Our bathroom range lacks a traditional bath mixer, and refurbishment customers keep asking for one. We need a chromed, wall-mounted bath and shower mixer tap with two cross handles and a rest for a hand shower.

1. Volume is 20,000 a year. It sells in the middle of the market: it must feel like solid metal, but cost decides between equal solutions.
2. It fits two G1/2 female pipe sockets that end flush with the tiles, nominally 150 mm apart, hot on the left. Real pipes are up to 10 mm out in spacing.
3. It works at up to 10 bar with water from 5 to 80 °C, and holds a 25 bar pressure test.
4. It fills a bath at 25 L/min or more from 3 bar with both valves open.
5. The stream falls 130 to 170 mm from the wall.
6. Each handle goes from shut to fully open in a quarter turn.
7. One control sends the water to the bath or to the shower. It needs no more than 1 N·m at 3 bar and stays where it is put when the water is off.
8. A G1/2 shower hose can be connected. The mixer also works without one. Bath water must not be drawn back through the hose.
9. The rest takes a handset up to 20 mm thick, lying level, and bears 30 N.
10. The spout's end bears 150 N downwards, and each control bears a hard hand of 6 N·m.
11. It stays within 250 mm width, turning handles included, and 280 mm height. Its mass is 3 kg at most.
12. Wearing parts can be replaced with the mixer on the wall.
13. The maker is a brass tap works without a permanent-mould foundry. Assembly is by hand, with no gluing and no threads that must stop at a set angle.

**Design reasoning**

**What loads the mixer**

1. The spout sets the main load. 150 N at 149.5 mm from the wall is about 22 N·m on the two pipe connections.
2. Pressure sets the walls. The 25 bar test is 2.5 MPa, and with the hose outlet capped the shower side sees full supply pressure.
3. The selector must beat water pressure without tiring the hand, yet hold still when the pressure is gone.

**Hanging on two pipes that are never in the right place**

4. The mixer hangs on two G3/4 unions, with no bracket and no extra holes in the tiles. Straight connectors could not follow a 10 mm error. Eccentric ones with 5 mm of offset would just reach it when both lie level. I take 7.5 mm, which gives ±15 mm.
5. The forged brass connector has a 6 mm crank in front of the tiles, with flats for a 27 mm spanner. At its 18 mm neck, bored 13 mm, half the spout load gives 11.4 N·m / 417 mm³ = 27 MPa.
6. A flanged nipple in the body holds each union nut. Its 16 mm neck bears slightly more: 9.0 N·m / 289 mm³ = 31 MPa.
7. Domed covers screw onto the connectors and carry nothing.

**One casting for both valves and the crossing**

8. Two valve housings and a centre joined by tubes would need four more sealed joints, each under the spout's twist. One hollow brass body avoids them.
9. Sand casting round one core suits the works. The mould parts level through bridge and barrels, and the upright bosses taper. The thinnest cored wall is 3.0 mm, round the valve chambers: 2.5 MPa × 11.5 / 3.0 = 9.6 MPa under test.

**A quarter turn from shut to open**

10. A rubber-faced screw valve over a 10 mm port must lift 2.5 mm to open fully. In a quarter turn that takes a 10 mm lead, which water pressure could drive backwards. Bought G1/2 ceramic headworks turn 90 degrees between their own stops.
11. Their threads end at any angle, so the outlet windows may face away from the bridge. The chamber is 23 mm across and 10.5 mm long round an 18.2 mm cage, and leaves about 50 mm² past it.
12. The cross handles are forged brass, with 37.5 mm arms.

**Choosing bath or shower**

13. A pull-up knob held by pressure drops when the water stops, which the brief rules out. A tapered plug needs lapping to its own seat. I use a shuttle with a rubber face at each end, sliding between the riser's seat above and the spout's seat below.
14. At 10 bar the shut seat, 14 mm across, holds the shuttle with 154 N. That is too much for a push rod. A crank pin 4 mm off a spindle's axis moves it instead. At 35 degrees the arm is 3.3 mm, so the pressure asks 0.5 N·m, or 9 N at the ball of a 56.5 mm lever, before friction.
15. Three O-rings on the spindle seal it and are meant to hold the setting. A PTFE washer takes the outward thrust.
16. With the lever upright, both outlets are open. At 35 degrees either way one rubber face is pressed 0.4 mm into its 3 mm. The pin's slot in the body runs on to 43 degrees, so a tap at the loose end of its tolerances can still be shut. The slot's end also stops a hard hand.

**Spout and riser that point the right way**

17. On a screwed joint of 1 mm pitch, 0.1 mm of scatter at the shoulder turns the spout by 36 degrees. Both pieces therefore have plain 20 mm spigots with an O-ring. An M6 cone-point screw from behind enters a dimple that lies 0.45 mm nearer to the shoulder. It bears on the far flank, sets the piece square and draws it tight.
18. At the 25 bar test the capped riser is pushed out with 665 N (18.4 mm seal). The cone must hold this on one flank, whose bearing pressure has yet to be worked out.
19. The riser's side outlet has a G1/2 thread, a hexagon cap and a check valve cartridge behind a snap ring. The top is closed and carries the cradle on an 8 mm square.
20. The cradle has two forks 104 mm apart and 22 mm wide inside. 30 N on one fork bends the square by 1.56 N·m: 1,560 / 85 = 18 MPa.

**How the pieces are made**

- Body and spout: sand-cast brass, each round one core, then machined at seats and spigots.
- Riser, connectors, handles and lever: hot-forged brass, parted through their arms or columns where they have them.
- Nipples, shrouds, gland, spindle and shuttle: turned from bar. Nuts and cap: from hexagon bar.
- Cradle: investment cast, because the bow and forks curve in two directions.
- Covers: drawn from 1.9 mm brass sheet, thick enough to thread.
- Buttons: moulded acetal. Flat washers: cut from EPDM sheet.
- Bought: headworks, check valve, snap ring, PTFE washer, O-rings and screws.
- Visible metal is polished and chromed, with threads and seats masked.

**Order of assembly**

1. Put each nipple through its nut and screw it into the body. Fit the headworks.
2. Plug in the spout and tighten its screw. Drop in the shuttle from above.
3. Fit check valve and snap ring to the riser. Plug it in and tighten its screw.
4. Set the crank pin through the slot into the shuttle's groove, then screw the gland over the spindle.
5. Add cap and cradle, then pressure-test.
6. Fit shrouds, handles, lever and buttons.
7. On site, fit connectors and covers to the wall and hang the mixer by its two nuts.

**Check against the brief**

1. Volume and cost: the processes suit 20,000 a year, and handles and lever are solid brass; not costed, which must be done before release.
2. Pipes: met, ±15 mm, hot on the left. The covers are the weak spot. With a crank 4 mm off the tiles, a cover holds by less than one turn of thread, so the fitter should stay within 2 mm.
3. Pressure and heat: to be tested. Three machined places are thin: 1.75 mm under the spigots' O-ring grooves and at the hose outlet's neck, and about 1.5 mm behind the dimples. The first two work out at about 10 MPa at 25 bar.
4. Flow: to be tested. I estimate 36 L/min with both valves open, but just under 20 with one valve whose windows face the wrong way. The sharp turn at the diverter's open seat may cost more than its size suggests.
5. Stream: met, 149.5 mm.
6. Quarter turn: met, 90 degrees.
7. Selector: to be tested; estimated 0.75 N·m at 3 bar. There is no detent, only friction. Whether that withstands the push of a squeezed rubber face with the water off isn't shown; if the lever creeps back, the spindle needs a detent.
8. Hose: met, with G1/2, cap and check valve. Nothing stops hot and cold crossing when both valves are open and the hose is shut, so the installer adds check valves in the pipes where pressures differ.
9. Handset: met, 22 mm between the prongs and 18 MPa at the square, where forged brass yields above 100 MPa.
10. Hard use: to be tested. The unions see 31 MPa, the lever's neck about 90 MPa, the spindle's square 56 MPa and the headworks' splines about 120 MPa in shear, where the screw's hole hollows them. The spout's plug joint, the thin floors in the connectors' cranks and the headworks' splines and inner stops need a sample, and the floors a stress calculation first. Forcing the lever to its stop squeezes a rubber face by 28%, more than it should see often, and tolerances can add to it. This stays open: the slot must be shortened, with closer tolerances to match.
11. Size: met, 225 mm across the turning handles and 249 mm high. Mass: estimated 2.5 kg, to be weighed.
12. Service: met. Headworks come out forwards. The shuttle's faces are reached by removing the diverter's spindle and pulling off the spout or riser, whose screws have 34 mm to the tiles for a hexagon key. Only the still seals at the pipes, unions and nipples need the mixer off the wall.
13. Assembly: met in the works, where nothing is glued and no thread is timed. On site the fitter does set the connectors' angle; the buyer must be asked whether the rule covers that.

design.py (build123d, millimetres) builds the pieces and their assembly, and ends with product, the parts list, where each made piece names the folder of its shop programs. Its other words: bodies: what moves as one, the first standing still; joins: how the copies of a body hold; joints: a tree, each at 0 in the pose drawn; holds_by: the pair that keeps a setting, or hand, or load; flexible: thin and springy; stops: copies that meet at the end of a range; loops: pins that close a linkage; order: each copy with the way it comes from, and how far; show: about six seconds of the product at work; stands: false if it is held, hung or bolted down; mounted: what a wall, door or bench holds; along: threaded on before the wire is fixed; carries: the load of its use; yearly: how many are made in a year; spec: the ratings, loads, sizes and flows of such a product; tolerances: datums, sizes and fits that matter, by piece. Part 1 of 2:

FILE: design.py
"""Wall-mounted bath and shower mixer with cross handles, a lever diverter and a handset cradle."""
import math
from functools import cache

from build123d import *


CENTRES = 150
HEIGHT = 94  # inlets above the spout's lip
STANDOFF = 50  # wall to the axis of bridge, riser and spout
G12, G34, G_PITCH = 20.955, 26.441, 1.814  # ISO 228 pipe threads G1/2 and G3/4
FINE, M5_PITCH = 1, 0.8  # pitches of the metric fine threads and of the screws
EDGE = 0.4  # broken edges
CLOSE, SHEET_BAND = 0.05, 0.15  # plus or minus, on the machined places that are toleranced and on the seat washers' press-cured sheet
SQUEEZE = 0.15  # of the union's and the cap's washers, set by tightening; rubber is drawn at its free size

# Screwed joints: a thread behind a neck that carries an O-ring
PORT, PORT_NECK, PORT_SEAL = 20, 18, 21.2  # M20x1, O-ring 18x2
INLET, INLET_NECK, INLET_SEAL = 18, 16, 18.4  # M18x1, O-ring 16x1.5
NECK_L, CORD, INLET_CORD = 3, 2, 1.5
RELIEF_L, FINE_RELIEF_L = 3, 2

# Plug-in joints of spout and riser: a plain spigot with an O-ring 16x1.5; a cone-point screw from behind
# enters a dimple, which sets the piece square and draws its shoulder tight
SPIGOT_D, REGISTER_L, RING_AT, RING_L = 20, 8.5, 10, 2
LOCK_D, LOCK_L, LOCK_PITCH, LOCK_TIP, LOCK_AT = 6, 8, 1, 1.5, 4.5
DIMPLE_D, DIMPLE_DEEP, DRAW = 6, 2.5, 0.45  # the dimple lies DRAW nearer to the shoulder than the screw, so the cone bears on its far flank only

# Body
BARREL_D, BARREL_BACK, BARREL_FRONT = 29, 20, 16
BRIDGE = [(0, 19.5), (16, 18.2), (31, 15), (45, 11.8), (58, 10), (CENTRES / 2, 9.5)]  # x, radius
BOSS_Z, BOSS_TOP_D, BOSS_LOW_D = 27, 26.5, 32
BOSS_DRAFT = 0.7  # the upright bosses taper to leave the sand
LUG_R = 6  # the upper boss is drawn out behind, to carry its screw
BOSS_FRONT, BOSS_FRONT_D = 22, 30
WATERWAY = [(0, 13.5), (16, 13), (31, 11), (45, 8), (58, 6.2), (66, 5.5)]  # x, radius
CHAMBER_D, CHAMBER_Z, VALVE_INLET, INLET_DEPTH = 23, (-3.5, 7), 11, 12  # the chamber leads the water round the cage, whichever way its windows face
SEAT_WALL_D = 26  # the core keeps out of this round behind each valve's chamber
STOP_WALL, PORT_END = [(11, 6.5), (19, 14.5)], 10.5  # the wall behind the diverter's port, and the port's floor
SHUTTLE_BORE, SEAL_END = 17, 9.5

# Ceramic headwork G1/2, of the kind sold with an O-ring under its collar and an M24x1 shroud thread on it
HEAD_DEEP, HEAD_DOWN, HEAD_UP, HEAD_CAGE, HEAD_PORT, HEAD_NOSE = 9, 21, 30, 18.2, 10, 12.4
HEAD_SEAL, SEAL_L, WINDOW, WINDOW_Z = 15.8, 3, (11.3, 6.6), -13.5
COLLAR_D, COLLAR_L, HEX_AF, HEX_L = 24, 4.5, 17, 5
SPLINE_D, SPLINE_ROOT, SPLINE_TEETH, SPLINE_L, SPLINE_PLAY = 8, 7, 20, 11.5, 0.05
SCREW_D, SCREW_L, HEAD_TAPPED = 5, 12, 9

COVER_D, COVER_H, COVER_SKIRT, COVER_CROWN = 59, 15.5, 7, (21, 13.8, 16)
COVER_T, COVER_HOLE, COVER_COLLAR = 1.9, 24.7, 5.5  # thick sheet, so that G3/4 can be cut in the drawn collar
NUT_AF, NUT_L, NUT_LIP, NUT_GAP, NUT_COLLAR, NUT_TURN = 30, 13, 2, 0.5, 1.5, -12
NIPPLE_SHANK, NIPPLE_FLANGE, NIPPLE_FLANGE_L, NIPPLE_L, NIPPLE_KEY = 21.5, 23.8, 2, 9, 10
UNION_WASHER = (23.5, 15, 2)  # outside, hole, thickness
OFFSET, STUB_L, STUB_NECK, STUB_NECK_L, TAIL_L = 7.5, 17, 23.5, 2, 17  # S connector
WEB_AF, WEB_LONG, WEB_L, WEB_CORNER = 27, 34, 6, 10  # its crank, with flats for a 27 mm spanner
STUB_BORE, TAIL_BORE, BORE_DEEP = 16, 13, 3.5  # the two bores overlap inside the web
NIPPLE_BACK = NUT_GAP + NUT_LIP + NIPPLE_FLANGE_L

# Handles; outlines are (radius, z) or (radius, z, rounding)
SHROUD_L = 20.5
SHROUD = [(14.1, 0), (14.1, 2.2, 1), (13.4, 3.6, 1.5), (13.7, 9.5, 5), (9, 14.5, 2), (9, 16.6, 1), (9.9, 18, 1), (9.9, SHROUD_L, 0.8)]
HUB_L, ARMS, ARM_Z, ARM_R, ARM_BALL, ARM_NECK, ARM_WAIST = 27, 4, 18.5, 31, 6.5, 4, 15
HUB = [(8.4, 0), (9.2, 5, 8), (12.6, ARM_Z, 12), (9.4, HUB_L)]
SOCKET_L, HUB_FLOOR, POCKET_D, SCREW_HOLE = 9, 5, 13, 5.5
CHIP_D, CHIP_L = 8.5, 1.5  # room for the broach's chips under the spline
BUTTON_D, BUTTON_H = 17.5, 3
BUTTON_PEG, BUTTON_WALL, FINGERS, SLIT = 11, 1.1, 8, 2  # a hollow peg, slit into fingers
BARB, BARB_BACK, CATCH_Z, CATCH_L, CATCH_D = 0.3, 30, 8.5, 3, 13.8  # their barbs snap into a groove in the pocket, and slope to come out again
NOTCH = (4, 1.5, 0.8)  # under the rim, facing down, to prise the button out
HANDLE_TURNS = (25, 21)  # hot and cold, clockwise from upright

# Diverter
CONE_L = 18
CONE = [(14.8, 0), (14.8, 2, 3), (11.3, CONE_L)]
LEVER_Z, LEVER_HUB, LEVER_L, LEVER_BALL, LEVER_NECK, LEVER_WAIST = 12, 10.3, 56.5, 7, 4, 30
SWING, CRANK, PIN_D, PIN_L = 35, 4, 10, 7.8
OVERSWING, STOP_PLAY = 8, 0.2  # the seat washers end the swing; the crank pin's slot in the body runs on so far, and stops only a hard hand
SPINDLE_D, SPINDLE_GROOVE, GROOVE_L, GROOVES, DISC_D, DISC_L = 12, 8.8, 2.65, (1, 6, 11), 18.4, 2
SPINDLE_RING = (8.5, 2)  # bore and cord of the O-rings that seal the spindle and hold its setting
THRUST_WASHER = (18, 12.5, 0.5)  # outside, hole, thickness
SQUARE, SQUARE_CORNERS, SQUARE_PLAY, SQUARE_L, SQUARE_SOCKET, PILOT_D, PILOT_L = 8, 10.5, 0.1, 11, 12, 8.2, 14.5  # the squares that carry lever and cradle
SET_D, SET_L, SET_Z = 5, 5, 6  # set screw under the hub
GLAND_IN, GLAND_NOSE, END_PLAY, PLAY = 8.5, 16, 0.3, 0.06
FLANGE_D, FLANGE_L, GLAND_RISE = 26, 1.5, 2  # the gland tightens on a flange under its collar
SEAT_D, SEAT_H, GUIDE_D, GUIDE_L, THROAT = 14, 1, 12.5, 8.6, 11  # a narrow seat stands on the end of the riser's and of the spout's spigot
SHUTTLE_D, SHUTTLE_WAIST, SHUTTLE_FLANGE, STEM_D, STEM_L, STEM_RIM = 16.5, 5.5, 7.8, 12.2, 7, 0.8
FLUTES, FLUTE_D, FLUTE_AT = 3, 12, 7.8
SEAT_WASHER, SEAT_SQUEEZE = (15.5, 9, 3), 0.45  # outside, hole, thickness; pressed so far when the lever is at SWING
LEVER_BACK = CONE_L + 0.5
FULL_SWING = SWING + OVERSWING
STROKE, FULL_STROKE = (CRANK * math.sin(math.radians(angle)) for angle in (SWING, FULL_SWING))
STOP_ANGLE = FULL_SWING - 2 * math.degrees(math.asin(STOP_PLAY / 2 / CRANK))
WASHER_TOP = SHUTTLE_FLANGE + SEAT_WASHER[2]
SPIGOT_L = BOSS_Z - WASHER_TOP - STROKE + SEAT_SQUEEZE

# Riser
RISER_H, OUTLET_Z, OUTLET_D, OUTLET_L, OUTLET_THREAD = 59, 46.5, 17.5, 29.5, 8.5
RISER = [(13.3, 0), (13.3, 1, 1.5), (18.8, 5.5, 4.5), (10.5, 16, 16), (9.3, 36, 40), (9.2, 56, 4), (8.3, RISER_H)]
RISER_DEEP, OUTLET_BORE = 52, 10
CHECK_D, CHECK_L, CHECK_BORE, CHECK_DEEP, CHECK_RING = 14, 11, 9, 14, (11.5, 1.5)  # DN 10 check valve cartridge in the outlet, against backflow from the hose
CLIP_WIRE, CLIP_GAP, CLIP_GROOVE = 1, 5, 1.3  # DIN 7993 B14 ring in front of it
CLIP_PLAY = 0.3  # the cartridge's end play, so that the ring snaps home in front of the longest one
CLIP_RAMP = 20  # the groove's inner flank slopes, to lead the cartridge's O-ring back into the bore
CAP_WASHER = (20.5, 10, 2)  # outside, hole, thickness
CAP_AF, CAP_L, CAP_FLOOR, CAP_TURN = 24, 14, 2, 6

# Cradle
FORK_X, FORK_R, FORK_Z, PRONG_R, PRONG_L = 52, 14.5, 58.5, 3.4, 10
BOW = [(0, 15, 0, 18, 7), (18, 17, 13, 17, 7), (34, 23, 30, 14.5, 7), (45, 31, 48, 13, 6.6), (50.5, 37.5, 70, 13, 6),
       (FORK_X, FORK_Z - FORK_R, 90, 13.5, 5)]  # x, z, slope, width, thickness
CRADLE_RING = [(9.5, 0), (11.2, 2.8, 2), (8, 6.5)]
CRADLE_NECK = [(4, 18.5, 18.5), (8, 20.5, 17.5), (12, 28, 16), (15.5, 42, 10)]  # z, length, width
CRADLE_SET_Z = 7.5  # set screw from behind

# Spout: reach, drop, slope below level, width, thickness, fullness of the section
SPOUT = [(0, 1, 90, 28, 28, 2), (2, 11.5, 65, 28, 25.5, 2), (8.5, 19, 38, 28.5, 23.5, 2.1), (20, 24, 15, 29, 22.5, 2.1), (37, 27.5, 12, 31, 21, 2.2),
         (56, 31.5, 12, 35.5, 20.5, 2.4), (74, 35.5, 15, 39.5, 19.5, 2.5), (88, 41.5, 39, 43, 18, 2.5), (96.5, 52, 66, 46, 17, 2.5), (99.5, 64, 90, 48.5, 16.5, 2.5)]
SPOUT_COLLAR = [(15.3, 0), (15.3, -2.5, 1.5), (12, -5)]
LIP = [(-3.2, -1), (-2.2, 1.7), (0, 2.9), (2.2, 1.7), (3, 0)]  # below the last section, outside it
SPOUT_WALL, THROAT_DROP = 3.2, 4

FORWARD = Rot(90, 0, 0)  # turns a piece's z to point out of the wall
BACKWARD = Rot(-90, 0, 0)
SIDES = [Pos(x, 0, 0) for x in (-CENTRES / 2, CENTRES / 2)]
OUTLET = Pos(0, 0, OUTLET_Z) * Rot(0, -90, 0)


def outline(points):
    """A face through corners (x, y), or (x, y, radius) where they are rounded."""
    with BuildSketch() as sketch:
        Polygon(*[p[:2] for p in points], align=None)
        for x, y, *radius in points:
            if radius:
                fillet(sketch.vertices().sort_by_distance((x, y, 0))[0], radius[0])
    return sketch.sketch


def turned(side, bore=None):
    """A solid about Z. Its side, and its bore if it has one, run the same way along Z."""
    bore = bore or [(0, side[0][1]), (0, side[-1][1])]
    with BuildPart() as solid:
        with BuildSketch(Plane.XZ):
            add(outline(side + bore[::-1]))
        revolve(axis=Axis.Z)
    return solid.part


def rod(d, z0, z1):
    return Solid.make_cylinder(d / 2, abs(z1 - z0), Plane.XY.offset(min(z0, z1)))


def drilled(d, z0, z1):
    """A hole from z0 to z1, with the drill's point beyond."""
    return turned([(d / 2, z0), (d / 2, z1)], [(0, z0), (0, z1 + math.copysign(0.3 * d, z1 - z0))])


def ring_groove(root, z0, z1):
    return turned([(root, z0), (root, z1)], [(root / 2, z0), (root / 2, z1)])


def blend(builder, solid, radius):
    """Adds the solid to the part and rounds the seam."""
    whole = builder.part + solid
    builder.part = whole.fillet(radius, new_edges(builder.part, solid, combined=whole))


def spigot(d, neck, length, pitch=FINE, neck_l=NECK_L):
    """The side of a male thread from its tip at -length to the neck at its shoulder, z = 0."""
    lead = 0.6 * pitch
    return [(d / 2 - lead, -length), (d / 2, lead - length), (d / 2, -neck_l - lead), (d / 2 - lead, -neck_l), (neck / 2, -neck_l), (neck / 2, 0)]


def flipped(side, z=0):
    return [(r, z - h, *rest) for r, h, *rest in side[::-1]]


def socket(d, pitch, depth, relief):
    """The side of a female thread from its mouth at z = 0 to the relief at its floor."""
    return [(d / 2, 0), (d / 2, depth - relief), (d / 2 + 0.15, depth - relief), (d / 2 + 0.15, depth)]


def port(d, seal, depth):
    """A tapped hole under z = 0, with a bore for the O-ring at its mouth."""
    return turned([(d / 2, -depth), (d / 2, -NECK_L), (seal / 2, -NECK_L), (seal / 2, -0.5), (seal / 2 + 0.5, 0), (seal / 2 + 0.5, 1)])


def club(neck, ball, waist, length):
    """An arm along Z that swells from its neck into a ball."""
    lean = math.radians(14)
    joint = (ball * math.cos(lean), length - ball * math.sin(lean))
    with BuildPart() as arm:
        with BuildSketch(Plane.XZ):
            with BuildLine():
                Polyline((0, length + ball), (0, 0), (neck + 0.6, 0))
                Spline((neck + 0.6, 0), (neck, waist), joint, tangents=[(-0.05, 1), (math.sin(lean), math.cos(lean))])
                RadiusArc(joint, (0, length + ball), -ball)
            make_face()
        revolve(axis=Axis.Z)
    return arm.part


def swelling(rows):
    """A solid about X, fullest in the middle."""
    end = rows[-1][0]
    with BuildPart() as solid:
        with BuildSketch():
            with BuildLine():
                Spline([(-x, r) for x, r in rows[:0:-1]] + rows)
                Polyline(rows[-1], (end, 0), (-end, 0), (-end, rows[-1][1]))
            make_face()
        revolve(axis=Axis.X)
    return solid.part


def top_boss():
    with BuildPart() as boss:
        for z, r in ((0, BOSS_TOP_D / 2 + BOSS_DRAFT), (BOSS_Z, BOSS_TOP_D / 2)):
            with BuildSketch(Plane.XY.offset(z).rotated((0, 0, 45))):
                Circle(r)
                add(outline([(0, 0), (r, 0), (r, r, LUG_R), (0, r)]))
        loft()
    return boss.part


@cache
def body_outside():
    barrel = turned([(BARREL_D / 2 - 2, -BARREL_BACK), (BARREL_D / 2, 1.5 - BARREL_BACK, 3), (BARREL_D / 2, BARREL_FRONT)])
    with BuildPart() as body:
        add(swelling(BRIDGE))
        blend(body, top_boss(), 5)
        blend(body, Rot(0, 180, -90) * Solid.make_cone(BOSS_LOW_D / 2 + BOSS_DRAFT, BOSS_LOW_D / 2, BOSS_Z), 5)
        blend(body, FORWARD * Rot(0, 0, -90) * rod(BOSS_FRONT_D, 0, BOSS_FRONT), 2)
        for side, turn in zip(SIDES, (180, 0)):
            blend(body, side * FORWARD * Rot(0, 0, turn) * barrel, 5)
    return body.part


@cache
def body_waterway():
    """The cored room: a chamber round each valve's cage, and the passage between them."""
    with BuildPart() as room:
        add(swelling(WATERWAY))
        add(FORWARD * turned(STOP_WALL), mode=Mode.SUBTRACT)
        with Locations([side * FORWARD for side in SIDES]):
            add(rod(SEAT_WALL_D, -BARREL_BACK, CHAMBER_Z[0]), mode=Mode.SUBTRACT)
            add(turned([(CHAMBER_D / 2, z, 2) for z in CHAMBER_Z]))
    return room.part


def stop_slot():
    """The room that the crank pin sweeps, with play at its sides and none at its ends."""
    r, (x, y, _) = PIN_D / 2 + STOP_PLAY, Vector(CRANK, 0).rotate(Axis.Z, STOP_ANGLE)
    with BuildPart() as slot:
        with BuildSketch(Plane.XY.offset(BOSS_FRONT)):
            with BuildLine():
                CenterArc((0, 0), CRANK + r, -STOP_ANGLE, 2 * STOP_ANGLE)
                for way in (1, -1):
                    CenterArc((x, way * y), r, way * STOP_ANGLE, way * (180 - STOP_ANGLE))
                Line((x - r, y), (x - r, -y))
            make_face()
        extrude(amount=-BOSS_FRONT, dir=(0, 0, 1))
    return slot.part


PLUG_BORE = [(SPIGOT_D / 2 + 0.5, BOSS_Z), (SPIGOT_D / 2, BOSS_Z - 0.5), (SPIGOT_D / 2, BOSS_Z - REGISTER_L), (INLET_SEAL / 2 + 0.5, BOSS_Z - REGISTER_L),
             (INLET_SEAL / 2, BOSS_Z - REGISTER_L - 0.5), (INLET_SEAL / 2, SEAL_END), (SHUTTLE_BORE / 2, SEAL_END)]
LOCKS = [Pos(0, 0, way * (BOSS_Z - LOCK_AT)) * BACKWARD for way in (1, -1)]


def make_body():
    with BuildPart() as body:
        add(body_outside())
        add(body_waterway(), mode=Mode.SUBTRACT)
        with Locations([side * FORWARD * Pos(0, 0, BARREL_FRONT) for side in SIDES]):
            add(port(G12, PORT_SEAL, BARREL_FRONT - CHAMBER_Z[1] + 2), mode=Mode.SUBTRACT)
            add(rod(PORT - FINE, -HEAD_DOWN, 0), mode=Mode.SUBTRACT)  # valve seat
            add(rod(VALVE_INLET, -BARREL_FRONT - BARREL_BACK, 0), mode=Mode.SUBTRACT)
        with Locations([side * BACKWARD * Pos(0, 0, BARREL_BACK) for side in SIDES]):
            add(port(INLET, INLET_SEAL, INLET_DEPTH - 1.5 * FINE), mode=Mode.SUBTRACT)
            add(rod(INLET - FINE, -INLET_DEPTH, 0), mode=Mode.SUBTRACT)
        with Locations(FORWARD * Pos(0, 0, BOSS_FRONT)):
            add(port(PORT, PORT_SEAL, GLAND_IN + 1.5 * FINE), mode=Mode.SUBTRACT)
            add(rod(PORT - FINE, PORT_END - BOSS_FRONT, 0), mode=Mode.SUBTRACT)
        add(FORWARD * stop_slot(), mode=Mode.SUBTRACT)
        add(turned(PLUG_BORE + flipped(PLUG_BORE)), mode=Mode.SUBTRACT)
        with Locations(LOCKS):
            add(rod(LOCK_D, 0, BOSS_Z), mode=Mode.SUBTRACT)  # M6
    return body.part


STUB = flipped(spigot(G34, STUB_NECK, STUB_L, G_PITCH, STUB_NECK_L))  # G3/4, for the union nut
TAIL = spigot(G12, PORT_NECK, TAIL_L, G_PITCH)  # G1/2, for the pipe in the wall
TAIL_AT = Pos(0, -OFFSET, -WEB_L)


def connector_web(stock=0.0):
    with BuildPart() as web:
        with BuildSketch(Plane.XY.offset(stock)):
            with Locations((0, (WEB_AF - WEB_LONG) / 2)):
                RectangleRounded(WEB_AF, WEB_LONG, WEB_CORNER)
        extrude(amount=-WEB_L - 2 * stock, taper=3)
    return web.part


def make_connector():
    with BuildPart() as connector:
        add(connector_web())
        add(turned(STUB))
        add(TAIL_AT * turned(TAIL))
        add(rod(STUB_BORE, STUB_L, -BORE_DEEP), mode=Mode.SUBTRACT)
        add(TAIL_AT * rod(TAIL_BORE, -TAIL_L, BORE_DEEP), mode=Mode.SUBTRACT)
    return connector.part


COVER = [(COVER_D / 2, 0), (COVER_D / 2, COVER_SKIRT, 5), COVER_CROWN, (COVER_HOLE / 2, COVER_H + 0.3, 2.6), (COVER_HOLE / 2, COVER_H - COVER_COLLAR)]


def cover_inside():
    """The underside of the cover, one thickness inside its face."""
    corners = [Vector(p[:2]) for p in COVER]
    inward = [(b - a).normalized().rotate(Axis.Z, 90) for a, b in zip(corners, corners[1:])]
    shifts = [(u + v) * COVER_T / (1 + u.dot(v)) for u, v in zip(inward[:1] + inward, inward + inward[-1:])]
    return [(r + shift.X, z + shift.Y, *(v - COVER_T for v in rounding)) for (r, z, *rounding), shift in zip(COVER, shifts)]


def make_wall_cover():
    with BuildPart() as cover:
        add(turned(COVER, cover_inside()))
        add(rod(G34, 0, COVER_H + 1), mode=Mode.SUBTRACT)  # G3/4 thread in the drawn collar
    return cover.part


def hexagon_side(af, length, collar=0):
    """The turned outline that chamfers the corners of a hexagon, and leaves a round collar at its far end."""
    land, corner, end = af / 2 - 0.3, af / math.sqrt(3) + 0.2, length - collar
    deep = (corner - land) * math.tan(math.radians(25))
    side = [(land, 0), (corner, deep), (corner, end - deep), (land, end)]
    return side + [(land, length - EDGE), (land - EDGE, length)] if collar else side


def hexagon(af, length, collar=0):
    with BuildPart() as blank:
        with BuildSketch():
            RegularPolygon(af / 2, 6, major_radius=False)
        extrude(amount=length)
        add(turned(hexagon_side(af, length, collar)), mode=Mode.INTERSECT)
    return blank.part


NUT_HOLE = NIPPLE_SHANK + 0.3


def make_union_nut():
    with BuildPart() as nut:
        add(hexagon(NUT_AF, NUT_L, NUT_COLLAR))
        add(turned(socket(G34, G_PITCH, NUT_L - NUT_LIP, RELIEF_L)), mode=Mode.SUBTRACT)  # G3/4
        add(rod(NUT_HOLE, 0, NUT_L), mode=Mode.SUBTRACT)
    return nut.part


NIPPLE = [*spigot(INLET, INLET_NECK, NIPPLE_L), (NIPPLE_SHANK / 2, 0), (NIPPLE_SHANK / 2, NUT_GAP + NUT_LIP), (NIPPLE_FLANGE / 2, NUT_GAP + NUT_LIP), (NIPPLE_FLANGE / 2, NIPPLE_BACK)]


def make_nipple():
    with BuildPart() as nipple:
        add(turned(NIPPLE))
        with BuildSketch():
            RegularPolygon(NIPPLE_KEY / 2 + 0.05, 6, major_radius=False)  # for a 10 mm hexagon key
        extrude(amount=NIPPLE_L, both=True, mode=Mode.SUBTRACT)
    return nipple.part


def make_washer(outside, hole, thickness):
    with BuildPart() as washer:
        with BuildSketch():
            Circle(outside / 2)
            Circle(hole / 2, mode=Mode.SUBTRACT)
        extrude(amount=thickness)
    return washer.part


def make_union_washer():
    return make_washer(*UNION_WASHER)


def make_seat_washer():
    return make_washer(*SEAT_WASHER)


def make_cap_washer():
    return make_washer(*CAP_WASHER)

def make_headwork_body():
    """The unit's outside; the ceramic discs that shut it are left undrawn."""
    with BuildPart() as body:
        add(rod(HEAD_CAGE, 1 - HEAD_DOWN, -HEAD_DEEP))
        with Locations((0, 0, WINDOW_Z)):  # windows where the water leaves
            Box(2 * HEAD_CAGE, *WINDOW, mode=Mode.SUBTRACT)
        add(rod(HEAD_PORT, -HEAD_DOWN, WINDOW_Z), mode=Mode.SUBTRACT)
        add(rod(HEAD_SEAL, -HEAD_DOWN, SEAL_L - HEAD_DOWN), mode=Mode.SUBTRACT)  # the seal's groove
        add(turned([*spigot(G12, PORT_NECK, HEAD_DEEP), (COLLAR_D / 2, 0), (COLLAR_D / 2, COLLAR_L)]))
        with BuildSketch(Plane.XY.offset(COLLAR_L)):
            RegularPolygon(HEX_AF / 2, 6, major_radius=False)
        extrude(amount=HEX_L)
        add(rod(HEAD_NOSE, 0, HEAD_UP - SPLINE_L - 2))
        add(rod(SPLINE_D + 0.2, -0.6 * HEAD_DEEP, HEAD_UP), mode=Mode.SUBTRACT)
    return body.part


def spline_points(play=0.0):
    """The corners of the 20-tooth tap spline."""
    pitch = 360 / SPLINE_TEETH
    tooth = [(SPLINE_ROOT, -0.5), (SPLINE_D, -0.24), (SPLINE_D, 0.24)]
    return [tuple(Vector(d / 2 + play, 0).rotate(Axis.Z, (k + f) * pitch))[:2] for k in range(SPLINE_TEETH) for d, f in tooth]


def make_headwork_spindle():
    with BuildPart() as spindle:
        add(rod(SPLINE_D, -0.55 * HEAD_DEEP, HEAD_UP - SPLINE_L))
        with BuildSketch(Plane.XY.offset(HEAD_UP)):
            Polygon(*spline_points(), align=None)
        extrude(amount=-SPLINE_L)
        add(rod(SCREW_D, HEAD_UP - HEAD_TAPPED, HEAD_UP), mode=Mode.SUBTRACT)
    return spindle.part


def make_headwork_seal():
    return Pos(0, 0, -HEAD_DOWN - 0.5) * make_washer(HEAD_SEAL, HEAD_PORT, SEAL_L + 0.5)  # free, before the seat presses it


def shroud_bore(nose, length, rise=0):
    """Inside a shroud, from rise on: M24x1 for the collar, room for the hexagon, and the hole for the nose."""
    room, step = HEX_AF / math.sqrt(3) + 0.4, rise + COLLAR_L + HEX_L + 0.7
    thread = [(r, z + rise) for r, z in socket(COLLAR_D, FINE, COLLAR_L + FINE_RELIEF_L, FINE_RELIEF_L)]
    return [*thread, (room, thread[-1][1]), (room, step), (nose / 2 + 0.3, step), (nose / 2 + 0.3, length)]


def make_valve_shroud():
    return turned(SHROUD, shroud_bore(HEAD_NOSE, SHROUD_L))


CONE_MOUTH = [(FLANGE_D / 2 + 0.2, 0), (FLANGE_D / 2 + 0.2, GLAND_RISE)]  # room for the gland's flange


def make_diverter_shroud():
    return turned(CONE, CONE_MOUTH + shroud_bore(GLAND_NOSE, CONE_L, GLAND_RISE))


@cache
def handle_outside():
    with BuildPart() as handle:
        add(Rot(0, 0, 45) * turned(HUB))
        for arm in PolarLocations(0, ARMS).locations:
            blend(handle, arm * Pos(0, 0, ARM_Z) * Rot(0, 90, 0) * club(ARM_NECK, ARM_BALL, ARM_WAIST, ARM_R), 1.5)
    return handle.part


SPLINE_MOUTH = [(SPLINE_D / 2 + 0.4, 0), (SPLINE_ROOT / 2, 0.9)]


def make_handle():
    with BuildPart() as handle:
        add(handle_outside())
        with BuildSketch():
            Polygon(*spline_points(SPLINE_PLAY), align=None)
        extrude(amount=SOCKET_L, mode=Mode.SUBTRACT)
        add(turned(SPLINE_MOUTH), mode=Mode.SUBTRACT)
        add(rod(CHIP_D, SOCKET_L - CHIP_L, SOCKET_L), mode=Mode.SUBTRACT)
        add(rod(SCREW_HOLE, 0, HUB_L), mode=Mode.SUBTRACT)
        add(rod(CATCH_D, HUB_L - CATCH_Z - CATCH_L, HUB_L - CATCH_Z), mode=Mode.SUBTRACT)
        add(rod(POCKET_D, SOCKET_L + HUB_FLOOR, HUB_L), mode=Mode.SUBTRACT)
    return handle.part


PEG_R, BARB_Z = POCKET_D / 2, -CATCH_Z - BARB / math.tan(math.radians(BARB_BACK))
PEG = [(PEG_R - BARB, -BUTTON_PEG), (PEG_R + BARB, BARB_Z - BARB), (PEG_R + BARB, BARB_Z), (PEG_R, -CATCH_Z)]


def button_notch():
    wide, deep, high = NOTCH
    return Solid.make_box(wide, 2 * deep, high, Plane((-wide / 2, -BUTTON_D / 2 - deep, 0)))


def make_button():
    head = [(PEG_R, 0, 0.3), (BUTTON_D / 2, 0), (BUTTON_D / 2 - 0.1, BUTTON_H - 0.7, 1.5), (4, BUTTON_H, 20), (0, BUTTON_H)]
    slit = [(SLIT / 2, -BUTTON_PEG), (SLIT / 2 - 0.25, -0.5, 0.6), (0.25 - SLIT / 2, -0.5, 0.6), (-SLIT / 2, -BUTTON_PEG)]
    with BuildPart() as button:
        add(turned(PEG + head, [(PEG_R - BUTTON_WALL, -BUTTON_PEG), (PEG_R - BUTTON_WALL - 0.15, 0.8, 0.6), (0, 0.8)]))
        for k in range(FINGERS // 2):
            with BuildSketch(Plane.XZ.rotated((0, 0, k * 360 / FINGERS))):
                add(outline(slit))
            extrude(amount=POCKET_D, both=True, mode=Mode.SUBTRACT)
        add(button_notch(), mode=Mode.SUBTRACT)
    return button.part


GLAND_L, GLAND_HEX, GLAND_NECK = LEVER_BACK - END_PLAY, GLAND_RISE + COLLAR_L, COLLAR_D - 1.4 * FINE
GLAND_COLLAR = [(FLANGE_D / 2, 0), (FLANGE_D / 2, FLANGE_L), (GLAND_NECK / 2, FLANGE_L), (GLAND_NECK / 2, FLANGE_L + 1.5 * FINE), (COLLAR_D / 2, FLANGE_L + 1.5 * FINE)]
GLAND_FRONT = [(COLLAR_D / 2, GLAND_HEX - 0.6), (COLLAR_D / 2 - 0.6, GLAND_HEX), (HEX_AF / math.sqrt(3), GLAND_HEX), (HEX_AF / math.sqrt(3), GLAND_HEX + HEX_L),
               (GLAND_NOSE / 2, GLAND_HEX + HEX_L), (GLAND_NOSE / 2, GLAND_L - EDGE), (GLAND_NOSE / 2 - EDGE, GLAND_L)]
GLAND_THREAD = spigot(PORT, PORT_NECK, GLAND_IN)
GLAND_BORE = [(SPINDLE_D / 2 + 0.6, -GLAND_IN), (SPINDLE_D / 2, 1.2 - GLAND_IN), (SPINDLE_D / 2, GLAND_L)]


def make_gland():
    with BuildPart() as gland:
        add(turned(GLAND_THREAD + GLAND_COLLAR + GLAND_FRONT, GLAND_BORE))
        with BuildSketch(Plane.XY.offset(GLAND_HEX)):
            Circle(COLLAR_D / 2)
            RegularPolygon(HEX_AF / 2, 6, major_radius=False, mode=Mode.SUBTRACT)
        extrude(amount=HEX_L, mode=Mode.SUBTRACT)
    return gland.part


def round_stud(root, top):
    return [(SQUARE_CORNERS / 2, root), (SQUARE_CORNERS / 2, top - 1), (SQUARE_CORNERS / 2 - 1, top)]


def square_flats(root, top):
    """What is milled off a round stud to leave the square."""
    with BuildPart() as flats:
        with BuildSketch(Plane.XY.offset(root)):
            Circle(SQUARE_CORNERS)
            Rectangle(SQUARE, SQUARE, mode=Mode.SUBTRACT)
        extrude(amount=top - root)
    return flats.part


def square_socket(screw):
    """A broached socket with chip room, and the M5 hole of its set screw."""
    with BuildPart() as room:
        add(drilled(PILOT_D, 0, PILOT_L))
        with BuildSketch():
            Rectangle(SQUARE + SQUARE_PLAY, SQUARE + SQUARE_PLAY)
        extrude(amount=SQUARE_SOCKET)
        add(screw * rod(SET_D, 0, 2 * LEVER_HUB))
    return room.part


SHANK_R, SQUARE_ROOT, SPINDLE_TOP, DISC_FRONT = (SPINDLE_D - PLAY) / 2, GLAND_L - EDGE, LEVER_BACK + SQUARE_L, -GLAND_IN - THRUST_WASHER[2]
DISC_BACK, PIN_END = DISC_FRONT - DISC_L, DISC_FRONT - DISC_L - PIN_L
SPINDLE = [(DISC_D / 2, DISC_BACK), (DISC_D / 2, DISC_FRONT), (SHANK_R, DISC_FRONT), (SHANK_R, SQUARE_ROOT - 1.5), *round_stud(SQUARE_ROOT, SPINDLE_TOP)]


def make_spindle():
    with BuildPart() as spindle:
        add(turned(SPINDLE))
        for z in GROOVES:
            add(ring_groove(SPINDLE_GROOVE, z, z + GROOVE_L), mode=Mode.SUBTRACT)
        add(Pos(CRANK, 0, 0) * turned([(PIN_D / 2 - EDGE, PIN_END), (PIN_D / 2, PIN_END + EDGE), (PIN_D / 2, DISC_BACK)]))
        add(square_flats(SQUARE_ROOT, SPINDLE_TOP), mode=Mode.SUBTRACT)
    return spindle.part


SHUTTLE_END, SHUTTLE_GROOVE = WASHER_TOP + STEM_L, PIN_D + 0.1
SHUTTLE_HALF = [(SHUTTLE_WAIST / 2, SHUTTLE_GROOVE / 2), (SHUTTLE_D / 2, SHUTTLE_GROOVE / 2), (SHUTTLE_D / 2, SHUTTLE_FLANGE), (SEAT_WASHER[1] / 2, SHUTTLE_FLANGE),
                (SEAT_WASHER[1] / 2, WASHER_TOP), (STEM_D / 2, WASHER_TOP), (STEM_D / 2, SHUTTLE_END - EDGE), (STEM_D / 2 - EDGE, SHUTTLE_END)]


def make_shuttle():
    """A spool with a three-winged guide stem at each end; the water passes between the wings."""
    with BuildPart() as shuttle:
        add(turned(flipped(SHUTTLE_HALF) + SHUTTLE_HALF))
        for way in (1, -1):
            with BuildSketch(Plane.XY.offset(way * (WASHER_TOP + STEM_RIM))):
                with PolarLocations(FLUTE_AT, FLUTES):
                    Circle(FLUTE_D / 2)
            extrude(amount=way * STEM_L, mode=Mode.SUBTRACT)
    return shuttle.part


@cache
def lever_outside():
    nose = LEVER_Z + LEVER_HUB - 0.5
    with BuildPart() as lever:
        add(Rot(0, 0, -90) * turned([(CONE[-1][0] - 0.1, 0), (LEVER_HUB - 0.6, nose, LEVER_HUB - 0.6), (0, nose)], [(0, 0)]))
        blend(lever, Pos(0, 0, LEVER_Z) * Rot(-90, 0, 0) * club(LEVER_NECK, LEVER_BALL, LEVER_WAIST, LEVER_L), 2.5)
    return lever.part


LEVER_SCREW, CRADLE_SCREW = Pos(0, 0, SET_Z) * FORWARD, Pos(0, 0, CRADLE_SET_Z) * BACKWARD


def make_lever():
    with BuildPart() as lever:
        add(lever_outside())
        add(square_socket(LEVER_SCREW), mode=Mode.SUBTRACT)
    return lever.part


SPIGOT_R, LAND_R, SEAT_FOOT = (SPIGOT_D - PLAY) / 2, (INLET_SEAL - PLAY) / 2, SEAT_H - SPIGOT_L
SEAT_SPIGOT = [(SEAT_D / 2, -SPIGOT_L), (SEAT_D / 2 + SEAT_H, SEAT_FOOT), (LAND_R - EDGE, SEAT_FOOT), (LAND_R, SEAT_FOOT + EDGE),
               (LAND_R, 0.2 - REGISTER_L), (SPIGOT_R, 1 - REGISTER_L), (SPIGOT_R, 0)]
SEAT = [(r, z - SPIGOT_L) for r, z in ((GUIDE_D / 2 + 0.2, 0), (GUIDE_D / 2, 0.2), (GUIDE_D / 2, GUIDE_L))]
DIMPLE_AT = Pos(0, SPIGOT_R, DRAW - LOCK_AT) * BACKWARD
HOSE_THREAD = flipped(spigot(G12, OUTLET_D, OUTLET_THREAD + RELIEF_L, G_PITCH), OUTLET_L - OUTLET_THREAD - RELIEF_L)  # G1/2, for a shower hose
STUD = round_stud(RISER_H, RISER_H + SQUARE_L)
CHECK_FLOOR = OUTLET_L - CHECK_DEEP
CHECK_SEAT, CLIP_AT = [(CHECK_D / 2 + EDGE, OUTLET_L), (CHECK_D / 2, OUTLET_L - EDGE), (CHECK_D / 2, CHECK_FLOOR)], CHECK_FLOOR + CHECK_L + CLIP_PLAY + CLIP_WIRE / 2
CLIP_R, CLIP_BACK = (CHECK_D + CLIP_WIRE) / 2, CLIP_AT + CLIP_WIRE / 2 - CLIP_GROOVE
RAMP_END = CLIP_BACK - CLIP_WIRE / 2 / math.tan(math.radians(CLIP_RAMP))


def seat_spigot():
    """The plug-in end of the riser and, turned over, of the spout: seat, shuttle's guide, O-ring groove and dimple."""
    with BuildPart() as plug:
        add(turned(SEAT_SPIGOT))
        add(turned(SEAT), mode=Mode.SUBTRACT)
        add(ring_groove(INLET_NECK, -RING_AT - RING_L, -RING_AT), mode=Mode.SUBTRACT)
        with Locations(DIMPLE_AT):
            add(Solid.make_cone(DIMPLE_D / 2, 0, DIMPLE_D / 2, Plane.YX), mode=Mode.SUBTRACT)
            add(drilled(LOCK_TIP, 0, -DIMPLE_DEEP), mode=Mode.SUBTRACT)
    return plug.part


@cache
def riser_outside():
    with BuildPart() as riser:
        add(turned(RISER))
        blend(riser, OUTLET * rod(OUTLET_D, 0, HOSE_THREAD[0][1]), 2)
    return riser.part


def make_riser():
    with BuildPart() as riser:
        add([riser_outside(), seat_spigot(), turned(STUD), OUTLET * turned(HOSE_THREAD)])
        add(square_flats(RISER_H, RISER_H + SQUARE_L), mode=Mode.SUBTRACT)
        add(drilled(THROAT, -SPIGOT_L, RISER_DEEP), mode=Mode.SUBTRACT)
        with Locations(OUTLET):
            add(drilled(OUTLET_BORE, OUTLET_L, 2), mode=Mode.SUBTRACT)
            add(turned(CHECK_SEAT), mode=Mode.SUBTRACT)
            add(turned([(CLIP_R, CLIP_BACK + CLIP_GROOVE), (CLIP_R, CLIP_BACK), (CHECK_D / 2, RAMP_END)]), mode=Mode.SUBTRACT)
    return riser.part


def make_check_valve():
    """The cartridge's outside; the sprung poppet in its bore, which opens toward the hose only, is left undrawn."""
    with BuildPart() as valve:
        add(make_washer(CHECK_D - 0.2, CHECK_BORE, CHECK_L))
        add(ring_groove(CHECK_RING[0], RING_L, 2 * RING_L), mode=Mode.SUBTRACT)
    return valve.part


def make_snap_ring():
    gap = math.degrees(2 * math.asin(CLIP_GAP / CHECK_D))
    with BuildPart() as ring:
        Torus(CHECK_D / 2, CLIP_WIRE / 2, major_angle=360 - gap)
    return ring.part


def make_cap():
    with BuildPart() as cap:
        add(hexagon(CAP_AF, CAP_L))
        add(turned(socket(G12, G_PITCH, CAP_L - CAP_FLOOR, RELIEF_L)), mode=Mode.SUBTRACT)  # G1/2
    return cap.part


@cache
def cradle_outside():
    with BuildPart() as fork:
        with BuildSketch(Plane.XY):
            with Locations((0, -FORK_R)):
                Circle(PRONG_R)
        revolve(axis=Axis.X, revolution_arc=180)
        with Locations((0, -FORK_R), (0, FORK_R)):
            add(turned([(PRONG_R, 0), (PRONG_R - 0.25, PRONG_L, PRONG_R - 0.5)]))
    with BuildPart() as cradle:
        for x, z, slope, width, thick in [(-x, z, -s, w, t) for x, z, s, w, t in BOW[:0:-1]] + BOW:
            with BuildSketch(Plane((x, 0, z), (0, 1, 0), Vector(1, 0, 0).rotate(Axis.Y, -slope))):
                Ellipse(width / 2, thick / 2)
        loft()
        for z, length, width in CRADLE_NECK:
            with BuildSketch(Plane.XY.offset(z)):
                Ellipse(length / 2, width / 2)
        loft()
        add(turned(CRADLE_RING))
        for x in (-FORK_X, FORK_X):
            blend(cradle, Pos(x, 0, FORK_Z) * fork.part, 20)
    return cradle.part


def make_cradle():
    with BuildPart() as cradle:
        add(cradle_outside())
        add(square_socket(CRADLE_SCREW), mode=Mode.SUBTRACT)
    return cradle.part


def spout_section(reach, drop, slope, width, thick, fullness, grow=0.0):
    plane = Plane((0, -reach, -drop), (1, 0, 0), Vector(0, -1, 0).rotate(Axis.X, slope))
    points = []
    for k in range(24):
        c, s = math.cos(k * math.pi / 12), math.sin(k * math.pi / 12)
        out = (abs(c) ** fullness + abs(s) ** fullness) ** (-1 / fullness)
        points.append(plane.from_local_coords(((width / 2 + grow) * c * out, (thick / 2 + grow) * s * out, 0)))
    return Wire([Edge.make_spline(points, periodic=True, parameters=list(range(25)))])


def mouth_section(below, grow):
    reach, drop, *rest = SPOUT[-1]
    return spout_section(reach, drop + below, *rest, grow)


@cache
def spout_outside():
    with BuildPart() as spout:
        add(Solid.make_loft([spout_section(*row) for row in SPOUT]))
        add(Solid.make_loft([mouth_section(*row) for row in LIP]))
        add(turned(SPOUT_COLLAR))
    return spout.part


@cache
def spout_waterway():
    throat = spout_section(*SPOUT[0], (THROAT - 1 - SPOUT[0][3]) / 2)
    with BuildPart() as room:
        add(Solid.make_loft([throat, *(spout_section(*row, -SPOUT_WALL) for row in SPOUT[1:])]))
        add(Solid.extrude(Face(mouth_section(0, -SPOUT_WALL)), (0, 0, -2 * LIP[-1][0])))
    return room.part


def make_spout():
    with BuildPart() as spout:
        add(spout_outside())
        add(Rot(0, 180, 0) * seat_spigot())
        add(spout_waterway(), mode=Mode.SUBTRACT)
        add(rod(THROAT, -THROAT_DROP, SPIGOT_L), mode=Mode.SUBTRACT)
    return spout.part


def make_o_ring(bore, cord):
    with BuildPart() as ring:
        Torus((bore + cord) / 2, cord / 2)
    return ring.part


def make_handle_screw():
    """ISO 7045 M5x12."""
    with BuildPart() as screw:
        add(turned([(SCREW_D / 2, -SCREW_L), (SCREW_D / 2, 0), (4.75, 0), (4.75, 3.7, 2)]))
        with Locations((0, 0, 3.7)):
            Box(4.8, 1, 4, mode=Mode.SUBTRACT)
            Box(1, 4.8, 4, mode=Mode.SUBTRACT)
    return screw.part


def make_set_screw(d, length, tip):
    """ISO 4026 with a flat point, or ISO 4027 with a cone point; tip is the flat's diameter."""
    with BuildPart() as screw:
        add(turned([(tip / 2, -length), (d / 2, (d - tip) / 2 - length), (d / 2, 0)]))
        with BuildSketch():
            RegularPolygon(d / 4, 6, major_radius=False)
        extrude(amount=-2, mode=Mode.SUBTRACT)
    return screw.part


LOCK_TOP = SPIGOT_R - (DIMPLE_D - LOCK_TIP) / 2 + DRAW + LOCK_L
CONNECTOR_END = STANDOFF - BARREL_BACK - NIPPLE_BACK - UNION_WASHER[2] * (1 - SQUEEZE)
CAP_SEAT = OUTLET_L + CAP_WASHER[2] * (1 - SQUEEZE)

if __name__ == "__main__":
    centre = Pos(0, -STANDOFF, HEIGHT)
    walls = [Pos(0, 0, HEIGHT) * side * FORWARD for side in SIDES]
    inlets = [centre * side * BACKWARD * Pos(0, 0, BARREL_BACK) for side in SIDES]
    valves = [centre * side * FORWARD * Pos(0, 0, BARREL_FRONT) for side in SIDES]
    spindles = [valve * Rot(0, 0, -turn) for valve, turn in zip(valves, HANDLE_TURNS)]
    handles = [spindle * Pos(0, 0, HEAD_UP - SOCKET_L) for spindle in spindles]
    front, top, under = centre * FORWARD * Pos(0, 0, BOSS_FRONT), centre * Pos(0, 0, BOSS_Z), centre * Pos(0, 0, -BOSS_Z)

    in_neck, outlet, cradle, lever = Pos(0, 0, -NECK_L / 2), top * OUTLET, top * Pos(0, 0, RISER_H), front * Pos(0, 0, LEVER_BACK)
    assembly = Compound(children=[
        centre * make_body(),  # Body-1
        *[wall * Pos(0, 0, CONNECTOR_END - STUB_L) * make_connector() for wall in walls],  # S connector
        *[wall * make_wall_cover() for wall in walls],  # Wall cover
        *[wall * Pos(0, 0, CONNECTOR_END - UNION_WASHER[2] * SQUEEZE / 2) * make_union_washer() for wall in walls],  # Union washer
        *[wall * Pos(0, 0, STANDOFF - BARREL_BACK - NUT_GAP - NUT_L) * Rot(0, 0, NUT_TURN) * make_union_nut() for wall in walls],  # Union nut
        *[inlet * make_nipple() for inlet in inlets],  # Inlet nipple
        *[inlet * in_neck * make_o_ring(INLET_NECK, INLET_CORD) for inlet in inlets],  # Nipple O-ring
        *[valve * make_headwork_body() for valve in valves],  # Headwork body
        *[valve * make_headwork_seal() for valve in valves],  # Headwork seal
        *[valve * in_neck * make_o_ring(PORT_NECK, CORD) for valve in valves],  # Headwork O-ring
        *[spindle * make_headwork_spindle() for spindle in spindles],  # Headwork spindle
        *[valve * make_valve_shroud() for valve in valves],  # Valve shroud
        *[handle * make_handle() for handle in handles],  # Cross handle
        *[handle * Pos(0, 0, SOCKET_L + HUB_FLOOR) * make_handle_screw() for handle in handles],  # Handle screw
        *[handle * Pos(0, 0, HUB_L) * make_button() for handle in handles],  # Button
        centre * make_shuttle(),  # Shuttle-1
        *[centre * Rot(turn, 0, 0) * Pos(0, 0, SHUTTLE_FLANGE) * make_seat_washer() for turn in (0, 180)],  # Seat washer
        front * make_gland(),  # Diverter gland-1
        front * make_spindle(),  # Diverter spindle-1
        front * Pos(0, 0, DISC_FRONT) * make_washer(*THRUST_WASHER),  # Thrust washer-1
        *[front * Pos(0, 0, z + GROOVE_L / 2) * make_o_ring(*SPINDLE_RING) for z in GROOVES],  # Spindle O-ring
        front * in_neck * make_o_ring(PORT_NECK, CORD),  # Gland O-ring-1
        front * make_diverter_shroud(),  # Diverter shroud-1
        lever * make_lever(),  # Lever-1
        under * make_spout(),  # Spout-1
        top * make_riser(),  # Riser-1
        *[face * Pos(0, 0, -RING_AT - RING_L / 2) * make_o_ring(INLET_NECK, INLET_CORD) for face in (top, under * Rot(0, 180, 0))],  # Spigot O-ring
        *[centre * lock * Pos(0, 0, LOCK_TOP) * make_set_screw(LOCK_D, LOCK_L, LOCK_TIP) for lock in LOCKS],  # Cone-point screw
        outlet * Pos(0, 0, CHECK_FLOOR) * make_check_valve(),  # Check valve-1
        outlet * Pos(0, 0, CHECK_FLOOR + 1.5 * RING_L) * make_o_ring(*CHECK_RING),  # Check valve O-ring-1
        outlet * Pos(0, 0, CLIP_AT) * make_snap_ring(),  # Snap ring-1
        outlet * Pos(0, 0, CAP_SEAT - CAP_WASHER[2] * (1 - SQUEEZE / 2)) * make_cap_washer(),  # Cap washer-1
        outlet * Pos(0, 0, CAP_SEAT + CAP_FLOOR - CAP_L) * Rot(0, 0, CAP_TURN) * make_cap(),  # Cap-1
        cradle * make_cradle(),  # Cradle-1
        *[hole * Pos(0, 0, SQUARE / 2 + SET_L) * make_set_screw(SET_D, SET_L, 0.7 * SET_D) for hole in (lever * LEVER_SCREW, cradle * CRADLE_SCREW)],  # Set screw
    ])


def thread(male, d, pitch, z0, z1, place=Location()):
    return {"male": male, "d": d, "pitch": pitch, "from": list((place * Pos(0, 0, z0)).position), "to": list((place * Pos(0, 0, z1)).position)}


def made(folder, material, finish, *threads):
    return {"folder": folder, "material": material, "finish": finish, "threads": list(threads)}


def put(way, travel, *copies):
    return {"put": list(copies), "from": way, "travel": travel}


def water(inlet, outlet, flowing, **shut_by):
    return {"of": "water", "bar": 10, "in": inlet, "out": outlet, "open": flowing, "shut": {**flowing, **shut_by}, "bore": 8}


def close_faces(r, *levels, band=CLOSE):
    return [{"at": [r, 0, z], "place": band} for z in levels]


def close_rounds(d, *places):
    return [{"at": list(place.position), "d": d, "position": 2 * CLOSE} for place in places]


def close_spigot(way):
    """Seat and dimple, from shoulder and register; way is 1 for the riser's, -1 for the spout's."""
    pilot = Rot(0, 90 - 90 * way, 0) * DIMPLE_AT * Pos(0, 0, 0.1 - DIMPLE_DEEP)
    return {"datums": [[SPIGOT_D / 2 + 2, 0, 0], [SPIGOT_R, 0, -way * LOCK_AT]], "features": close_faces(SEAT_D / 2 - 0.2, -way * SPIGOT_L) + close_rounds(LOCK_TIP, pilot)}


def pair(name):
    return [f"{name}-1", f"{name}-2"]


UP, DOWN, OUT, BACK, LEFT, RIGHT = [0, 0, 1], [0, 0, -1], [0, -1, 0], [0, 1, 0], [-1, 0, 0], [1, 0, 0]
HEADWORK = "ceramic tap headwork G1/2, 90 degrees, shuts clockwise, M24x1 shroud thread"
SPINDLE_RINGS = [f"Spindle O-ring-{k + 1}" for k in range(len(GROOVES))]
EPDM = {"material": "rubber EPDM", "finish": "black rubber"}
STAINLESS = {"material": "stainless steel 304", "finish": "stainless steel"}
HOT_IN, COLD_IN = ([x, TAIL_L - 3, HEIGHT - OFFSET] for x in (-CENTRES / 2, CENTRES / 2))
MOUTH = [0, -STANDOFF - SPOUT[-1][0], HEIGHT - BOSS_Z - SPOUT[-1][1]]
HOSE = [1 - OUTLET_L, -STANDOFF, HEIGHT + BOSS_Z + OUTLET_Z]
DATUM_BORES = [[x, NECK_L / 2 - front, PORT_SEAL / 2] for x, front in ((0, BOSS_FRONT), (CENTRES / 2, BARREL_FRONT))]
SLOT_ENDS = [FORWARD * Rot(0, 0, way * STOP_ANGLE) * Pos(CRANK, way * (PIN_D / 2 + STOP_PLAY), PORT_END - 1) for way in (1, -1)]

product = {
    "name": "Wall-mounted bath and shower mixer tap",
    "yearly": 20000,
    "pieces": {
        "Body": made("body", "brass CC754S", "chrome",
                     *[thread(False, G12, G_PITCH, BARREL_FRONT - NECK_L, CHAMBER_Z[1] - 2, side * FORWARD) for side in SIDES],
                     *[thread(False, INLET, FINE, NECK_L - BARREL_BACK, INLET_DEPTH - 1.5 - BARREL_BACK, side * FORWARD) for side in SIDES],
                     *[thread(False, LOCK_D, LOCK_PITCH, BOSS_LOW_D / 2, SPIGOT_D / 2, lock) for lock in LOCKS], thread(False, PORT, FINE, BOSS_FRONT - NECK_L, PORT_END + 1.5, FORWARD)),
        "S connector": made("connector", "brass CW617N", "brass", thread(True, G34, G_PITCH, STUB_L, STUB_NECK_L), thread(True, G12, G_PITCH, -TAIL_L, -NECK_L, TAIL_AT)),
        "Wall cover": made("wall_cover", "brass C260", "chrome", thread(False, G34, G_PITCH, COVER_H, COVER_H - COVER_COLLAR)),
        "Union washer": made("union_washer", "rubber EPDM", "black rubber"),
        "Union nut": made("union_nut", "brass CW617N", "chrome", thread(False, G34, G_PITCH, 0, NUT_L - NUT_LIP - RELIEF_L)),
        "Inlet nipple": made("nipple", "brass CW617N", "brass", thread(True, INLET, FINE, -NIPPLE_L, -NECK_L)),
        "Nipple O-ring": {"bought": "ORING 16x1.5", **EPDM},
        "Headwork body": {"bought": HEADWORK, "material": "brass", "finish": "brass", "grams": 44,
                          "threads": [thread(True, G12, G_PITCH, -HEAD_DEEP, -NECK_L), thread(True, COLLAR_D, FINE, COLLAR_L, 0)]},
        "Headwork spindle": {"bought": HEADWORK, "material": "brass", "finish": "brass", "grams": 12.4, "threads": [thread(False, SCREW_D, M5_PITCH, HEAD_UP, HEAD_UP - HEAD_TAPPED)]},
        "Headwork seal": {"bought": HEADWORK, **EPDM, "grams": 0.7, "flexible": True},
        "Headwork O-ring": {"bought": "ORING 18x2", **EPDM},
        "Valve shroud": made("valve_shroud", "brass CW617N", "chrome", thread(False, COLLAR_D, FINE, 0, COLLAR_L)),
        "Cross handle": made("handle", "brass CW617N", "chrome"),
        "Handle screw": {"bought": "ISO7045 M5x12", **STAINLESS},
        "Button": made("button", "acetal (POM)", "white plastic"),
        "Shuttle": made("shuttle", "brass CW617N", "brass"),
        "Seat washer": made("seat_washer", "rubber EPDM", "black rubber"),
        "Cap washer": made("cap_washer", "rubber EPDM", "black rubber"),
        "Diverter gland": made("gland", "brass CW617N", "brass", thread(True, PORT, FINE, -GLAND_IN, -NECK_L), thread(True, COLLAR_D, FINE, GLAND_HEX, GLAND_COLLAR[-1][1])),
        "Diverter spindle": made("spindle", "brass CW617N", "brass"),
        "Thrust washer": {"bought": "PTFE washer 12.5 x 18 x 0.5", "material": "ptfe", "finish": "white plastic", "grams": 0.15},
        "Spindle O-ring": {"bought": "ORING 8.5x2", **EPDM},
        "Gland O-ring": {"bought": "ORING 18x2", **EPDM},
        "Diverter shroud": made("diverter_shroud", "brass CW617N", "chrome", thread(False, COLLAR_D, FINE, GLAND_RISE, GLAND_HEX)),
        "Lever": made("lever", "brass CW617N", "chrome", thread(False, SET_D, M5_PITCH, LEVER_HUB, SQUARE / 2, LEVER_SCREW)),
        "Set screw": {"bought": "ISO4026 M5x5", **STAINLESS},
        "Spout": made("spout", "brass CC754S", "chrome"),
        "Riser": made("riser", "brass CW617N", "chrome", thread(True, G12, G_PITCH, OUTLET_L, OUTLET_L - OUTLET_THREAD, OUTLET)),
        "Spigot O-ring": {"bought": "ORING 16x1.5", **EPDM},
        "Cone-point screw": {"bought": "set screw with cone point ISO 4027 M6 x 8, A2", **STAINLESS, "grams": 1.1, "threads": [thread(True, LOCK_D, LOCK_PITCH, (LOCK_D - LOCK_TIP) / 2 - LOCK_L, 0)]},
        "Check valve": {"bought": "check valve cartridge 14 mm, DN 10, EN 13959, 10 bar, 90 C", "material": "acetal (POM)", "finish": "white plastic", "grams": 1.3},
        "Check valve O-ring": {"bought": "ORING 11.5x1.5", **EPDM},
        "Snap ring": {"bought": "round wire snap ring DIN 7993 B14, in a bore 14, wire 1, stainless", "material": "stainless spring steel 301", "finish": "stainless steel", "grams": 0.24, "flexible": True},
        "Cap": made("cap", "brass CW617N", "chrome", thread(False, G12, G_PITCH, 0, CAP_L - CAP_FLOOR - RELIEF_L)),
        "Cradle": made("cradle", "brass CC754S", "chrome", thread(False, SET_D, M5_PITCH, SQUARE / 2 + SET_L, SQUARE / 2, CRADLE_SCREW)),
    },
    "bodies": {
        "frame": ["Body-1"],  # the cap, the union nuts and the covers unscrew for fitting, but stay put in use
        **{name: [f"{piece}-{k}" for piece in ("Headwork spindle", "Cross handle", "Handle screw", "Button")] for k, name in ((1, "hot handle"), (2, "cold handle"))},
        "lever": ["Diverter spindle-1", "Lever-1", "Set screw-1", "Thrust washer-1", *SPINDLE_RINGS],
        "shuttle": ["Shuttle-1", *pair("Seat washer")],
    },
    "joins": [[f"Button-{k}", f"Cross handle-{k}", "snap"] for k in (1, 2)],
    "joints": [
        *[{"name": name, "type": "hinge", "on": "frame", "moves": f"{name} handle", "at": [x, -STANDOFF - BARREL_FRONT, HEIGHT], "axis": OUT, "range": [0, 90],
           "holds_by": [f"Headwork spindle-{k}", f"Headwork body-{k}"]} for k, name, x in ((1, "hot", -CENTRES / 2), (2, "cold", CENTRES / 2))],
        {"name": "diverter", "type": "hinge", "on": "frame", "moves": "lever", "at": [0, -STANDOFF - BOSS_FRONT, HEIGHT], "axis": OUT, "range": [-FULL_SWING, FULL_SWING],
         "holds_by": ["Spindle O-ring-1", "Diverter gland-1"]},  # all three rings share the friction
        # the shuttle is round, and also free to turn in its guides
        {"name": "shuttle", "type": "slide", "on": "frame", "moves": "shuttle", "at": [0, -STANDOFF, HEIGHT], "axis": UP, "range": [-FULL_STROKE, FULL_STROKE]},
    ],
    "loops": [{"between": ["shuttle", "lever"], "type": "slot", "at": [CRANK, -STANDOFF - SHUTTLE_D / 2 + 2, HEIGHT], "axis": OUT, "along": [1, 0, 0]}],
    "stops": [{"joint": "diverter", "at": FULL_SWING, "between": ["Diverter spindle-1", "Body-1"]}, {"joint": "diverter", "at": -FULL_SWING, "between": ["Diverter spindle-1", "Body-1"]},
              {"joint": "shuttle", "at": FULL_STROKE, "between": ["Seat washer-1", "Riser-1"]}, {"joint": "shuttle", "at": -FULL_STROKE, "between": ["Seat washer-2", "Spout-1"]}],
